Users of small vacuum systems need a replaceable sensing head for a Pirani (heat-loss) vacuum gauge. It reads nitrogen or air from 0.05 Pa to atmosphere through an existing electronics unit. A dirty or broken head is replaced whole, by hand, so its price matters.

The reading must not depend on how the head is mounted, or drift as the room goes from 10 to 40 °C. Fingers and grit must not reach the sensing element. The head ships with its seal face covered and stands upright on a bench in that cover.

Fixed interfaces:
- **Port:** ISO 2861 KF16: flange 30 mm, rim 3 mm, back 15°, recess 17.2 x 2.5 mm.
- **Unit, contacts:** seven, 1 mm in diameter and 6.5 mm proud, at 45° steps on an 8.2 mm circle, with the eighth place empty. Counted anticlockwise from the gap, seen from outside, 1 and 4 feed the bridge and 2 and 6 a Pt1000 input. The rest are open.
- **Unit, grip:** two collars, 20.6 mm across and 1.2 mm thick, with a groove 3.8 mm wide and 18 mm across between them. The contact tips stand 9 mm beyond the outer collar. A notch 3 mm wide and 1.2 mm deep crosses both collars; the gap lies 90° clockwise from it.
- **Bridge:** holds a wire at 150 °C; needs 5 to 7 ohm cold.

| Target | Limit |
|---|---|
| Volume | 5,000 a year |
| Factory cost | 45 euro |
| Size, covered | 36 mm across, 52 mm high |
| Mass, covered | 45 g |
| Gas lag | 50 ms |
| Highest pressure | 2 bar absolute |
| Helium leak | below 1e-9 mbar l/s |
| Bake-out, cover and unit off | 150 °C |
| Drop, covered | 10 cm |
| Force to push cover on | 50 N |

The designer's answer:

**What the wire has to do**

At 0.05 Pa the gas carries very little heat. A wire 0.025 mm thick and 25.5 mm long has 2.0 mm² of surface, so it loses about 1.2 W/m²KPa x 0.05 Pa x 130 K x 2.0e-6 m² = 16 µW to the gas. Radiation and conduction through the ends take about 2 mW, by estimate. A thicker wire conducts more through its ends, so I keep it thin.

The bridge sets the rest. Platinum of that size has 1.06e-7 x 0.0255 / 4.9e-10 = 5.5 ohm. Tungsten would have about half that, under the 5 ohm limit.

The other loads are 1 bar across the walls in either direction, and the drop. A 10 cm fall ends at 1.4 m/s. Stopped in about 0.3 ms, that is some 480 g on average, so I size the insert for 500 g.

**Laying the wire out in 52 mm**

| Choice | Taken | Alternative, and why it loses |
|---|---|---|
| Wire path | Straight, parallel to the body's axis | A hairpin saves about 13 mm of height, which is not needed. It wants an insulated hook, and neither run lies on a pipe's axis |
| Wire length | 25.5 mm | Using all the height gives 30.5 mm and 6.6 ohm; with 0.6 ohm of spring, that exceeds 7 |
| Wall round the wire | Separate 3 mm pipe | The bare 15 mm bore lets gas circulate |
| Thermometer | On that pipe | In the unit it follows the room and misses the pipe's own warming, about 20 K at atmosphere by estimate |
| Body | One piece from bar | A tube welded to a flange adds a vacuum seam to make and test, against the cost aim |

The heights stack from the seal face. The filter ends at 4.3 mm, the wire spans 6.5 to 32 mm, the plate's outer face is at 38.5 mm and the pin tips are at 45 mm. The cover adds 2 mm.

**Same reading in any attitude**

Convection depends on the gap cubed. With 1.5 mm from wire to wall, the Rayleigh number at atmosphere is about 20, so the gas only conducts. On the axis of the bare bore the gap would be 7.5 mm and the number about 2,500.

The pipe is 3.2 mm outside with a 0.1 mm wall. Its 23 mm cover 90% of the wire and leave room at both ends for the welds. Two cranked wires hold it on pins 3 and 5, which the unit leaves open. A spring clip presses the Pt1000 chip on its middle.

**Keeping a hot wire straight**

Between two rigid posts, the wire's 0.03 mm of growth would let it sag √(3/8 x 25.5 x 0.03) = 0.5 mm. So its lower end hangs on an L of 0.1 mm spring wire, drawn about 1 mm by a pull of 0.01 N. That is some thirty times the growth. The wire carries 0.0098 N / 0.00049 mm² = 20 MPa.

A 0.8 mm post carries the spring and returns the current to pin 1. At 500 g its 24.5 mm free length sees 0.48 N x 12.3 mm / 0.050 mm³ = about 120 MPa, against about 210 MPa yield. Half the diameter would yield.

**Seven contacts through a tight wall**

Adjacent pins are 3.14 mm apart. A 2.6 mm glass bead round each gives 0.8 mm of glass and leaves webs of 0.54 mm. Compression seals in stainless steel need a strong ring round each bead, which these webs are not. I therefore match expansions: sealing glass in a Kovar plate with Kovar pins. A brazed ceramic would also seal, but needs metallising and brazing, which works against the cost aim.

The plate's 0.6 mm brim rests on the body's square end, so the weld seam is shut whatever the 0.02 mm pilot play does. A moat 2 mm wide and 1.5 mm deep sends weld heat the long way round to the glass. Below the pilot the seat ends in a cone, about 0.36 mm clear, so no gas is trapped.

**Fingers out, gas in**

The wire's end is 5.5 mm behind the seal face, within reach of a fingertip. A porous disc with 0.1 mm pores closes the bore. It starts 2.8 mm in, 0.3 mm behind the centring ring's recess, and is pressed into a 15.9 mm seat against a shoulder. It should pass 0.4 l/s; with under 6 cm³ behind it, the lag is at most 0.006 / 0.4 = 15 ms.

**A light body**

Leaving the tube at the collars' 20.6 mm would save turning, but adds 98 mm² x 25.1 mm of steel, or 19 g, and breaks the mass limit. It is turned down to 17.3 mm, with a 1.15 mm wall. Nitrogen and air do not call for 316L, so cheaper 304 serves.

**A cover that snaps on**

The width limit leaves 3 mm a side round the flange, enough for a cap over the rim. A plug in the bore would leave the seal face bare. The cap's bead is 0.5 mm smaller across than the rim. LDPE stretches over it, and off the moulding core.

**Materials and processes at 5,000 a year**

| Piece | Material | Process and what it asks |
|---|---|---|
| Body | 304 | Turned, notch milled; seal face and recess in one chucking |
| Header plate | Kovar | Turned, moat and holes milled; moat as wide as a stock cutter |
| Pin, 7 | Kovar | Cropped from wire and headed; both ends alike |
| Filament support | 304 | Cut from straight wire |
| Filament spring | 301 spring steel | Wire formed |
| Pipe support, 2 | 304 | Wire formed; inside radius one diameter |
| Inner pipe | 304 | Cut from drawn tube, ends ground |
| Sensor clip | 301 spring steel | Laser cut and formed; inside radii four thicknesses |
| Label | Polyester film | Die cut |
| Dust cap | LDPE | Injection moulded; draft and a shallow bead |

Bought: filter disc, glass preforms, platinum wire, and the Pt1000 chip with its nickel leads.

**Order of assembly**

1. Fire plate, beads and pins in a graphite jig; pickle, plate and leak test.
2. Lay the chip in its clip, push the pipe through and spot weld one jaw.
3. Weld the cranks to their pins, the pipe to the cranks, and the chip's leads to pins 2 and 6.
4. Weld on post and spring, thread the wire, and weld it under tension.
5. Press the filter into the body and wash it. Lower the insert, align pins to notch within 0.5°, and laser weld the seam.
6. Leak test, calibrate, label and cap.

**Check against the brief**

| Target | Verdict |
|---|---|
| Port and unit interfaces | Met as drawn: flange 30 mm, contacts 6.5 mm proud, tips 9 mm beyond the outer collar |
| Cold resistance 5 to 7 ohm | Met: 5.5 + 0.6 = 6.1 ohm |
| 0.05 Pa to atmosphere | To be tested; the curve flattens above about 10 kPa |
| Attitude, 10 to 40 °C | To be tested; the spring's drift near 0.05 Pa is open, see below |
| Fingers and grit | Fingers met; grit above the 0.1 mm pores is stopped, finer dust is not. Open: the buyer must say what size matters, and the pores may have to shrink |
| Covered and upright | Met: the cap covers the seal face and has a foot ring |
| Size | Met: 32 mm across, 47 mm high |
| Mass | Met: 39 g |
| Gas lag | To be tested; 15 ms estimated |
| 2 bar absolute | Met: about 36 MPa at the 0.4 mm wide weld seam, even if it takes the plate's whole edge moment, against about 210 MPa yield |
| Leak | To be tested on every head |
| Bake-out | To be tested; the label's film and adhesive are the doubt |
| Drop | To be tested; a half-sine stop peaks near 750 g, with the post at about 175 of 210 MPa, and wire and welds need proof |
| Cover force | To be tested; 33 to 41 N estimated |
| Volume | Every process suits 5,000 a year |
| Cost | Not costed; the one-piece 304 body, stock wire and tube, and glass preforms serve it. Parts and labour must be summed against 45 euro before release |

Some weak spots remain. The spring adds 0.6 ohm that is not platinum. Over 30 K of room temperature it gains about 0.02 ohm, which shifts the wire by 0.8 K, or some 13 µW against the 16 µW at 0.05 Pa. That stays open: calibration must take it out by the Pt1000, or the spring needs less resistance. Pulled off square, the cap may need 57 to 69 N, so it is better peeled. The filter cannot be replaced. The sensor's bare leads are dressed by hand, so their spacing needs inspection.

design.py (build123d, millimetres) builds the pieces and their assembly, and ends with product, the parts list, where each made piece names the folder of its shop programs. Its other words: bodies: what moves as one, the first standing still; joins: how the copies of a body hold; joints: a tree, each at 0 in the pose drawn; after: joints that move first; holds_by: the pair that keeps a setting, or hand, or load; lifted: off the floor for this move; flexible: thin and springy; stops: copies that meet at the end of a range; order: each copy with the way it comes from, and how far; show: about six seconds of the product at work; comes_out: pulls right out; in_place: wound, tied or threaded where it sits; yearly: how many are made in a year; spec: the ratings, loads, sizes and flows of such a product; harnesses: wires and cables with their ends, holds and runs, cut to length; tolerances: datums, sizes and fits that matter, by piece.

FILE: design.py
"""Pirani vacuum gauge probe with a KF16 flange, standing in its dust cap."""
from math import asin, atan2, cos, degrees, radians, sin, tan

from build123d import *

# Flange, ISO 2861 KF16; heights in the probe count from its seal face
FLANGE_D, RIM_T, BACK_ANGLE = 30, 3, 15
RECESS_D, RECESS_H = 17.2, 2.5  # takes the centring ring
RIM_EDGE = 0.4  # leads the rim into the cap

# Inlet filter: its pores pass 0.4 l/s in high vacuum; fingers, wipes and grit stay off the filament
FILTER_D, FILTER_T, FILTER_Z, FILTER_PRESS = 16, 1.5, 2.8, 0.1  # its porous rim gives in the seat
FILTER_SEAT_D, FILTER_TOP = FILTER_D - FILTER_PRESS, FILTER_Z + FILTER_T

# Body
BODY_L, TUBE_D, NECK_D = 37.9, 17.3, 18
COLLAR_D, COLLAR_T, COLLAR_TOPS = 20.6, 1.2, (31, 36)
NOTCH_W, NOTCH_DEPTH = 3, 1.2
EDGE, BLEND_R = 0.2, 0.4
BORE_D, SEAT_D = 15, 17
CONE_TOP = RIM_T + (FLANGE_D - TUBE_D) / 2 * tan(radians(BACK_ANGLE))

# Header: seven pins on eight places for the electronics unit's socket, each sealed in glass
DISC_D, MOAT_D, MOAT_H = 12, 16, 1.5
BRIM_T = 0.6  # lies on the body's square end, so the weld seam shuts whatever the pilot's play
HEADER_T, PILOT_PLAY, LEAD_IN, ROOT_R = 3, 0.02, 0.5, 0.1
PILOT_D, PILOT_L = SEAT_D - PILOT_PLAY, HEADER_T - BRIM_T
SEAT_Z, SEAT_CONE = BODY_L - PILOT_L, (SEAT_D - BORE_D) / 2
PINS, PIN_STEP, PIN_CIRCLE = 7, 45, 8.2
PIN_D, PIN_OUT, PIN_TIP_R = 1, 6.5, 0.25
BEAD_D, MENISCUS = 2.6, 0.3
PIN_IN = 3.5
PIN_L, PIN_Z = PIN_OUT + HEADER_T + PIN_IN, SEAT_Z - PIN_IN
GAP_ANGLE = -90  # from the notch to the empty place
SUPPORT_PIN, FILAMENT_PIN, PIPE_PINS, SENSOR_PINS = 1, 4, (3, 5), (2, 6)  # 7 is spare

# Sensing insert: current runs from pin 4 down the filament, and back through spring and support to pin 1
LAP = 2.5  # of each support along its pin
FILAMENT_D, FILAMENT_SPAN, FILAMENT_TAIL = 0.025, 25.5, 1  # 5.5 ohm cold, 8.3 ohm at 150 C
SUPPORT_D, SUPPORT_L = 0.8, 27
SPRING_D, SPRING_R, SPRING_LEG, ARM_L = 0.1, 0.5, 4, 6.5  # 0.6 ohm; three quarters of the leg lie on the support
ARM_PRELOAD = 10  # degrees; 1 gf draws the arm by 1, so the filament stays taut when hot or knocked
PIPE_D, PIPE_WALL, PIPE_L, PIPE_GAP = 3.2, 0.1, 23, 1
CRANK_D, CRANK_R, CRANK_ANGLE, CRANK_LEGS = 1, 1.5, 45, (3.5, 6)
SENSOR_T, SENSOR_W, SENSOR_L, SENSOR_PITCH = 1.3, 2.5, 5, 1.8
CLIP_T, CLIP_L, CLIP_W, CLIP_R = 0.1, 4.8, 3.5, 0.45  # width and radius in the middle of the strip
JAW_L, JAW_ANGLE, JAW_PRELOAD = 1.3, 40, 8  # degrees; the sprung jaws draw the chip on to the pipe with over 1 N
TAB_W, TAB_L, TAB_RISE = 0.6, 1, 0.6  # one over each end of the chip, between its leads
LEAD_L, LEAD_END, LEAD_KNEE, SENSOR_AMPS = 14, 3.5, 6, 0.0003  # the straight end laps its pin; a knee takes up strain
ARM_Z, PIPE_Z = PIN_Z - FILAMENT_SPAN, PIN_Z - PIPE_GAP - PIPE_L
SENSOR_Z = PIPE_Z + PIPE_L / 2

# Label
LABEL_T, LABEL_H, LABEL_Z, LABEL_WRAP = 0.1, 9.8, 5.1, 358
SEAM_ANGLE = 45  # from the notch

# Dust cap
CAP_D, CAP_H, CAP_DRAFT, CAP_EDGE_R = 32, 6.5, 1, 0.5
CAP_BEAD_D, CAP_MOUTH_D = 29.5, 30.2
CAP_BORE, CAP_FLOOR, CAP_RAMP, CAP_CORNER_R = 30.3, 1, 30, 0.35
CAP_GRIP = 0.2  # the rim spreads the bead's ramp by this, which holds the floor on the seal face
FOOT_W, FOOT_H, FOOT_DRAFT = 0.8, 1, 5
FACE_Z = FOOT_H + CAP_FLOOR

POSE, CAP_TRAVEL = 157.5, 15


def pin_at(n, inset=0):
    """The place of pin n, or a point that lies inset from it toward the axis."""
    return Vector(PIN_CIRCLE / 2 - inset, 0).rotate(Axis.Z, GAP_ANGLE + n * PIN_STEP)


def heading(way):
    return degrees(atan2(way.Y, way.X))


PIN_PLACES = [pin_at(n + 1) for n in range(PINS)]
FILAMENT_AT = pin_at(FILAMENT_PIN, (PIN_D + FILAMENT_D) / 2)


def toward_filament(at, distance):
    return at + (FILAMENT_AT - at).normalized() * distance


SUPPORT_AT = toward_filament(pin_at(SUPPORT_PIN), (PIN_D + SUPPORT_D) / 2)
SPRING_AT = toward_filament(SUPPORT_AT, (SUPPORT_D + SPRING_D) / 2)
ARM_WAY = FILAMENT_AT - SPRING_AT
ARM_ANGLE = heading(ARM_WAY) + degrees(asin((SPRING_D + FILAMENT_D) / 2 / ARM_WAY.length))
SPRING_PATH = [(0, 0), (0, -SPRING_LEG), (ARM_L, -SPRING_LEG)]
CRANK_PLACES = [toward_filament(pin_at(n), -(PIN_D + CRANK_D) / 2) for n in PIPE_PINS]
CRANK_OFFSET = (FILAMENT_AT - CRANK_PLACES[0]).length - (PIPE_D + CRANK_D) / 2
CRANK_KNEE = CRANK_LEGS[0] + CRANK_OFFSET / tan(radians(CRANK_ANGLE))
CRANK_PATH = [(0, 0), (0, -CRANK_LEGS[0]), (CRANK_OFFSET, -CRANK_KNEE), (CRANK_OFFSET, -CRANK_KNEE - CRANK_LEGS[1])]
CLIP_BACK = PIPE_D / 2 + SENSOR_T + CLIP_T / 2
JAW_KNEE = Vector((CLIP_W * cos(radians(JAW_ANGLE)) - PIPE_D - CLIP_T) / 2 / sin(radians(JAW_ANGLE)), CLIP_W / 2)
CLIP_PATH = [Vector(CLIP_BACK, 0), Vector(CLIP_BACK, CLIP_W / 2), JAW_KNEE, JAW_KNEE - Vector(JAW_L, 0).rotate(Axis.Z, JAW_ANGLE)]
TAB_PATH = [Vector(CLIP_BACK, 0), Vector(CLIP_BACK, CLIP_L / 2 + TAB_RISE), Vector(CLIP_BACK - TAB_L, CLIP_L / 2 + TAB_RISE)]

UPRIGHT = (Align.CENTER, Align.CENTER, Align.MIN)


def rings(part, d, *heights):
    """The circular edges of diameter d; only those at the given heights, if any are given."""
    return [e for e in part.edges().filter_by(GeomType.CIRCLE)
            if abs(2 * e.radius - d) < 1e-3 and (not heights or any(abs(e.arc_center.Z - z) < 1e-3 for z in heights))]


def tube(d, bore, length):
    with BuildPart() as part:
        with BuildSketch():
            Circle(d / 2)
            Circle(bore / 2, mode=Mode.SUBTRACT)
        extrude(amount=length)
    return part.part


def bent_wire(d, corners, radius):
    with BuildPart() as wire:
        with BuildLine(Plane.XZ) as path:
            FilletPolyline(*corners, radius=radius)
        with BuildSketch():
            Circle(d / 2)
        sweep(path=path.wire())
    return wire.part


def make_body():
    neck_z = COLLAR_TOPS[0]
    with BuildPart() as body:
        with BuildSketch(Plane.XZ):  # flange, tube and neck
            Polygon((0, 0), (FLANGE_D / 2, 0), (FLANGE_D / 2, RIM_T), (TUBE_D / 2, CONE_TOP), (TUBE_D / 2, neck_z),
                    (NECK_D / 2, neck_z), (NECK_D / 2, BODY_L), (0, BODY_L), align=None)
        revolve(axis=Axis.Z)
        with Locations(*[(0, 0, top - COLLAR_T) for top in COLLAR_TOPS]):  # the unit's retainer goes between them
            Cylinder(COLLAR_D / 2, COLLAR_T, align=UPRIGHT)
        Hole(BORE_D / 2)
        Cylinder(RECESS_D / 2, RECESS_H, align=UPRIGHT, mode=Mode.SUBTRACT)
        Cylinder(FILTER_SEAT_D / 2, FILTER_TOP, align=UPRIGHT, mode=Mode.SUBTRACT)  # the filter's seat
        with BuildSketch(Plane.XZ):  # the pilot's seat ends in a cone clear of the header, and traps no gas
            Polygon((BORE_D / 2, SEAT_Z - SEAT_CONE), (SEAT_D / 2, SEAT_Z), (SEAT_D / 2, BODY_L), (BORE_D / 2, BODY_L), align=None)
        revolve(axis=Axis.Z, mode=Mode.SUBTRACT)
        chamfer(rings(body, COLLAR_D) + rings(body, RECESS_D, 0) + rings(body, FILTER_SEAT_D, RECESS_H), EDGE)
        chamfer(rings(body, FLANGE_D, 0), RIM_EDGE)
        chamfer(rings(body, SEAT_D, BODY_L), ROOT_R)
        fillet(rings(body, TUBE_D) + rings(body, NECK_D, COLLAR_TOPS[1]), BLEND_R)
        fillet(rings(body, RECESS_D, RECESS_H) + rings(body, FILTER_SEAT_D, FILTER_TOP), EDGE)
        with Locations((COLLAR_D / 2, 0, neck_z - COLLAR_T)):  # key notch through both collars
            Box(2 * NOTCH_DEPTH, NOTCH_W, BODY_L - neck_z, align=UPRIGHT, mode=Mode.SUBTRACT)
    return body.part


def make_inlet_filter():  # porous right through
    with BuildPart() as disc:
        Cylinder(FILTER_D / 2, FILTER_T, align=UPRIGHT)
        chamfer(rings(disc, FILTER_D), EDGE)
    return disc.part


def make_header_plate():
    with BuildPart() as plate:
        Cylinder(PILOT_D / 2, PILOT_L, align=UPRIGHT)
        with Locations((0, 0, PILOT_L)):
            Cylinder(NECK_D / 2, BRIM_T, align=UPRIGHT)
        with BuildSketch(Plane.XY.offset(HEADER_T)):  # the moat leaves a weld lip and keeps its heat from the glass
            Circle(MOAT_D / 2)
            Circle(DISC_D / 2, mode=Mode.SUBTRACT)
        extrude(amount=-MOAT_H, mode=Mode.SUBTRACT)
        with Locations(*PIN_PLACES):
            Hole(BEAD_D / 2)
        chamfer(rings(plate, PILOT_D, 0), LEAD_IN)
        fillet(rings(plate, PILOT_D, PILOT_L), ROOT_R)
        fillet(rings(plate, NECK_D, HEADER_T), BLEND_R)
        chamfer(rings(plate, MOAT_D, HEADER_T), EDGE)
    return plate.part


def make_glass_bead():  # as fired: it fills its hole and climbs the pin
    with BuildPart() as bead:
        Cylinder(BEAD_D / 2, HEADER_T, align=UPRIGHT)
        with Locations((0, 0, HEADER_T)):
            Cone(PIN_D / 2 + MENISCUS, PIN_D / 2, MENISCUS, align=UPRIGHT)
        Hole(PIN_D / 2)
    return bead.part


def make_pin():
    with BuildPart() as pin:
        Cylinder(PIN_D / 2, PIN_L, align=UPRIGHT)
        fillet(rings(pin, PIN_D), PIN_TIP_R)
    return pin.part


def make_filament():
    with BuildPart() as filament:
        Cylinder(FILAMENT_D / 2, FILAMENT_SPAN + 2 * FILAMENT_TAIL, align=UPRIGHT)
    return filament.part


def make_filament_support():  # stiff post and return conductor
    with BuildPart() as post:
        Cylinder(SUPPORT_D / 2, SUPPORT_L, align=UPRIGHT)
    return post.part


def make_filament_spring():  # the support's light arm, which keeps the filament taut
    return bent_wire(SPRING_D, SPRING_PATH, SPRING_R)


def make_inner_pipe():  # a wall close round the filament stops convection; the sensor follows its warming
    return tube(PIPE_D, PIPE_D - 2 * PIPE_WALL, PIPE_L)


def make_pipe_support():
    return bent_wire(CRANK_D, CRANK_PATH, CRANK_R)


def make_temperature_sensor():
    with BuildPart() as chip:
        Box(SENSOR_T, SENSOR_W, SENSOR_L)
    return chip.part


def make_sensor_clip():  # about the pipe's axis; its flat back seats the chip, and legs and tabs shut it in
    with BuildPart() as clip:
        with BuildSketch():
            with BuildLine():
                FilletPolyline(*CLIP_PATH, radius=CLIP_R)
            trace(line_width=CLIP_T)
        extrude(amount=CLIP_L / 2, dir=(0, 0, 1))
        mirror(about=Plane.XZ)
        with BuildSketch(Plane.XZ):
            with BuildLine():
                FilletPolyline(*TAB_PATH, radius=CLIP_R)
            trace(line_width=CLIP_T)
        extrude(amount=TAB_W / 2, both=True)
        mirror(about=Plane.XY)
    return clip.part


def make_label():
    with BuildPart() as label:
        with BuildSketch(Plane.XZ):
            with Locations((TUBE_D / 2, 0)):
                Rectangle(LABEL_T, LABEL_H, align=Align.MIN)
        revolve(axis=Axis.Z, revolution_arc=LABEL_WRAP)
    return label.part


def cap_room():
    """The cap's inside: floor, bore, and the bead that snaps behind the flange's rim, with its lead-in."""
    def ramp(d):
        return d / 2, FACE_Z + RIM_T + (FLANGE_D - CAP_GRIP - d) / 2 / tan(radians(CAP_RAMP))

    with BuildPart() as room:
        with BuildSketch(Plane.XZ):
            Polygon((0, FACE_Z), (CAP_BORE / 2 - RIM_T * tan(radians(CAP_DRAFT)), FACE_Z), ramp(CAP_BORE), ramp(CAP_BEAD_D),
                    (CAP_MOUTH_D / 2, CAP_H), (0, CAP_H), align=None)
        revolve(axis=Axis.Z)
        fillet(room.edges().filter_by(GeomType.CIRCLE).sort_by(Axis.Z)[:2], CAP_CORNER_R)
    return room.part


def make_dust_cap():
    foot_d = CAP_D - 2 * CAP_H * tan(radians(CAP_DRAFT))
    with BuildPart() as cap:
        Cone(foot_d / 2, CAP_D / 2, CAP_H, align=UPRIGHT)
        fillet(rings(cap, foot_d) + rings(cap, CAP_D), CAP_EDGE_R)
        with BuildSketch():  # it stands on a foot ring
            Circle(foot_d / 2 - FOOT_W)
        extrude(amount=FOOT_H, taper=FOOT_DRAFT, mode=Mode.SUBTRACT)
        fillet(cap.edges().filter_by_position(Axis.Z, FOOT_H - EDGE, FOOT_H + EDGE), CAP_CORNER_R)
        add(cap_room(), mode=Mode.SUBTRACT)
    return cap.part


PROBE = Location((0, 0, FACE_Z), POSE)


def place(z, at=Vector(), turn=0):
    """A place in the probe: z above the seal face, off the axis by at, turned about the upright."""
    return PROBE * Location((at.X, at.Y, z), turn)


CLIP_PLACE = place(SENSOR_Z, FILAMENT_AT, heading(-FILAMENT_AT))
SENSOR_PLACE = CLIP_PLACE * Pos((PIPE_D + SENSOR_T) / 2, 0)

if __name__ == "__main__":
    bead, pin, crank = make_glass_bead(), make_pin(), make_pipe_support()
    assembly = Compound(children=[
        place(0) * make_body(),  # Body-1
        place(FILTER_Z) * make_inlet_filter(),  # Inlet filter-1
        place(SEAT_Z) * make_header_plate(),  # Header plate-1
        *[place(SEAT_Z, at) * bead for at in PIN_PLACES],  # Glass bead
        *[place(PIN_Z, at) * pin for at in PIN_PLACES],  # Pin
        place(ARM_Z - FILAMENT_TAIL, FILAMENT_AT) * make_filament(),  # Filament-1
        place(PIN_Z + LAP - SUPPORT_L, SUPPORT_AT) * make_filament_support(),  # Filament support-1
        place(ARM_Z + SPRING_LEG, SPRING_AT, ARM_ANGLE) * make_filament_spring(),  # Filament spring-1
        place(PIPE_Z, FILAMENT_AT) * make_inner_pipe(),  # Inner pipe-1
        *[place(PIN_Z + LAP, at, heading(FILAMENT_AT - at)) * crank for at in CRANK_PLACES],  # Pipe support
        SENSOR_PLACE * make_temperature_sensor(),  # Temperature sensor-1
        CLIP_PLACE * make_sensor_clip(),  # Sensor clip-1
        place(LABEL_Z, turn=SEAM_ANGLE) * make_label(),  # Label-1
        Location() * make_dust_cap(),  # Dust cap-1
    ])

BEAD_COPIES = [f"Glass bead-{n + 1}" for n in range(PINS)]
PIN_COPIES = [f"Pin-{n + 1}" for n in range(PINS)]
CRANK_COPIES = [f"Pipe support-{n + 1}" for n in range(len(PIPE_PINS))]
UP, DOWN = [0, 0, 1], [0, 0, -1]

product = {
    "name": "Pirani vacuum gauge probe, KF16",
    "yearly": 5000,
    "pieces": {
        "Body": {"folder": "body", "material": "stainless steel 304", "finish": "stainless steel"},
        "Inlet filter": {"bought": "porous sintered 316L filter disc 16 x 1.5, 100 um pores", "material": "sintered stainless steel",
                         "finish": "stainless steel", "grams": 1.3},
        "Header plate": {"folder": "header_plate", "material": "nickel alloy Kovar", "finish": "nickel"},
        "Glass bead": {"bought": "glass preform, Corning 7052 for Kovar, firing to 2.6 x 1 x 3", "material": "glass", "finish": "clear", "grams": 0.03},
        "Pin": {"folder": "pin", "material": "nickel alloy Kovar", "finish": "nickel"},
        "Filament": {"bought": "platinum filament wire 0.025 mm, 1.2 V 0.15 W", "material": "platinum", "finish": "silver"},
        "Filament support": {"folder": "filament_support", "material": "stainless steel 304", "finish": "stainless steel"},
        "Filament spring": {"folder": "filament_spring", "material": "stainless spring steel 301", "finish": "stainless steel"},
        "Inner pipe": {"folder": "inner_pipe", "material": "stainless steel 304", "finish": "stainless steel"},
        "Pipe support": {"folder": "pipe_support", "material": "stainless steel 304", "finish": "stainless steel"},
        "Temperature sensor": {"bought": "Pt1000 thin-film temperature sensor 5 x 2.5 x 1.3 with nickel leads 0.2 x 20, 0.3 mA",
                               "material": "ceramic Al2O3", "finish": "white ceramic", "grams": 0.05},
        "Sensor clip": {"folder": "sensor_clip", "material": "stainless spring steel 301", "finish": "stainless steel", "flexible": True},
        "Label": {"folder": "label", "material": "polyester film", "finish": "#c4c8cc plastic"},
        "Dust cap": {"folder": "dust_cap", "material": "LDPE", "finish": "translucent white plastic", "flexible": True},
    },
    "bodies": {"probe": ["Body-1"], "cap": ["Dust cap-1"]},
    "joins": [
        *[[bead, "Header plate-1", "glue"] for bead in BEAD_COPIES],  # glaze joints: the glass is fired onto oxidised Kovar at 1000 C
        *[[pin, bead, "glue"] for pin, bead in zip(PIN_COPIES, BEAD_COPIES)],
        *[[crank, f"Pin-{n}", "weld"] for crank, n in zip(CRANK_COPIES, PIPE_PINS)],  # all welds inside are resistance spot welds
        *[["Inner pipe-1", crank, "weld"] for crank in CRANK_COPIES],  # the aligning mandrel is the inner electrode
        ["Filament support-1", f"Pin-{SUPPORT_PIN}", "weld"],
        ["Filament spring-1", "Filament support-1", "weld"],
        ["Filament-1", f"Pin-{FILAMENT_PIN}", "weld"],
        ["Filament-1", "Filament spring-1", "weld"],  # its second end: centred, with the arm pressed up by 1 gf
        ["Sensor clip-1", "Inner pipe-1", "weld"],  # one jaw only, so that the other goes on springing
        ["Header plate-1", "Body-1", "weld"],  # laser butt weld through the wall; a jig holds the brim down and the pins to the notch within 0.5 degrees
        ["Inlet filter-1", "Body-1", "press"],
        ["Label-1", "Body-1", "glue"],
    ],
    "joints": [{"name": "uncap", "type": "slide", "on": "probe", "moves": "cap", "at": [0, 0, FACE_Z], "axis": DOWN,
                "range": [0, CAP_TRAVEL], "comes_out": True, "lifted": True, "holds_by": ["Dust cap-1", "Body-1"]}],  # its bead snaps behind the rim
    "stops": [{"joint": "uncap", "at": 0, "between": ["Dust cap-1", "Body-1"]}],
    "harnesses": [{  # the sensor's own two leads, dressed apart up to their pins and spot welded
        "name": f"Sensor lead to pin {n}", "after": "@pipe",
        "ends": {"chip": {"on": "Temperature sensor-1", "by": "lead", "out": UP,
                          "at": (SENSOR_PLACE * Pos(0, side * SENSOR_PITCH / 2, SENSOR_L / 2)).position},
                 "pin": {"on": f"Pin-{n}", "by": "weld", "out": DOWN, "at": place(PIN_Z, pin_at(n)).position}},
        "runs": [{"via": ["chip", LEAD_L - LEAD_END, place(PIN_Z - LEAD_KNEE, pin_at(n)).position, "pin"], "dressed": True}],
        "wires": [[f"RTD{n}", "chip.1", "pin.1", "AWG32 bare nickel grey", SENSOR_AMPS]],  # solid 0.2 wire with no insulation
    } for n, side in zip(SENSOR_PINS, (1, -1))],
    "order": [
        {"group": "header", "steps": [  # loaded in the graphite jig; then fired, pickled, plated and leak tested as one
            {"put": ["Header plate-1"]},
            {"put": BEAD_COPIES, "from": UP, "travel": 6},
            {"put": PIN_COPIES, "from": UP, "travel": 10},
        ]},
        {"group": "pipe", "steps": [
            {"put": ["Sensor clip-1"]},
            {"put": ["Temperature sensor-1"], "path": [CLIP_PLACE.position - SENSOR_PLACE.position, [0, 0, 8]]},
            {"put": ["Inner pipe-1"], "from": DOWN, "travel": 18},
        ]},
        {"group": "insert", "steps": [
            {"put": ["@header"]},
            {"put": CRANK_COPIES, "from": DOWN, "travel": 6},
            {"put": ["@pipe"], "from": DOWN, "travel": 12},
            {"put": ["Filament support-1"], "from": DOWN, "travel": 32},
            {"put": ["Filament spring-1"], "from": DOWN, "travel": 12},
            {"put": ["Filament-1"], "from": DOWN, "travel": 32},
        ]},
        {"put": ["Body-1"]},
        {"put": ["Inlet filter-1"], "from": DOWN, "travel": 8},  # pressed home and washed before the filament comes near
        {"put": ["@insert"], "from": UP, "travel": 40},
        {"put": ["Label-1"], "in_place": "wound"},
        {"put": ["Dust cap-1"], "from": DOWN, "travel": 10},
    ],
    "show": [{"move": {"uncap": CAP_TRAVEL}, "seconds": 3}, {"move": {"uncap": 0}, "seconds": 3}],
    "tolerances": {
        "Body": {"general": "ISO 2768-fH", "datums": [[(FLANGE_D + RECESS_D) / 4, 0, 0], [RECESS_D / 2, 0, RECESS_H / 2]],
                 "features": [{"at": [(FLANGE_D + RECESS_D) / 4, 0, 0], "place": 0.05, "ra": 0.8},
                              {"at": [RECESS_D / 2, 0, RECESS_H / 2], "size": "H11"},
                              {"at": [FILTER_SEAT_D / 2, 0, FILTER_Z + FILTER_T / 2], "size": "H8"},
                              {"at": [SEAT_D / 2, 0, SEAT_Z + PILOT_L / 2], "size": "H8"}]},
        "Header plate": {"general": "ISO 2768-fH", "datums": [[(SEAT_D + NECK_D) / 4, 0, PILOT_L], [PILOT_D / 2, 0, PILOT_L / 2]],
                         "features": [{"at": [PILOT_D / 2, 0, PILOT_L / 2], "size": "h8"},
                                      *[{"at": [at.X, at.Y, HEADER_T / 2], "size": "H11", "position": 0.1} for at in PIN_PLACES]]},
    },
    "spec": {
        "size": [32, 32, 47], "grams": 39,
        "mates": [["Body-1", "KF16 flange", [0, 0, FACE_Z], DOWN]],
        "vacuum": ["Body-1", "Inlet filter-1", "Header plate-1", *BEAD_COPIES, *PIN_COPIES, "Filament-1", "Filament support-1",
                   "Filament spring-1", "Inner pipe-1", *CRANK_COPIES, "Temperature sensor-1", "Sensor clip-1"],
        "mbar": 5e-4, "bar": 1, "bake_c": 150, "range_c": [10, 40], "meets": ["N2"],  # bar over ambient; baked without the cap
        "volts": 1.2, "watts": 0.15, "hot": {"Filament-1": 150},  # at atmosphere; 0.14 V in high vacuum
        "loads": [{"in": "Body-1", "bar": 1}],  # a dead end with one port: nothing flows through
    },
}
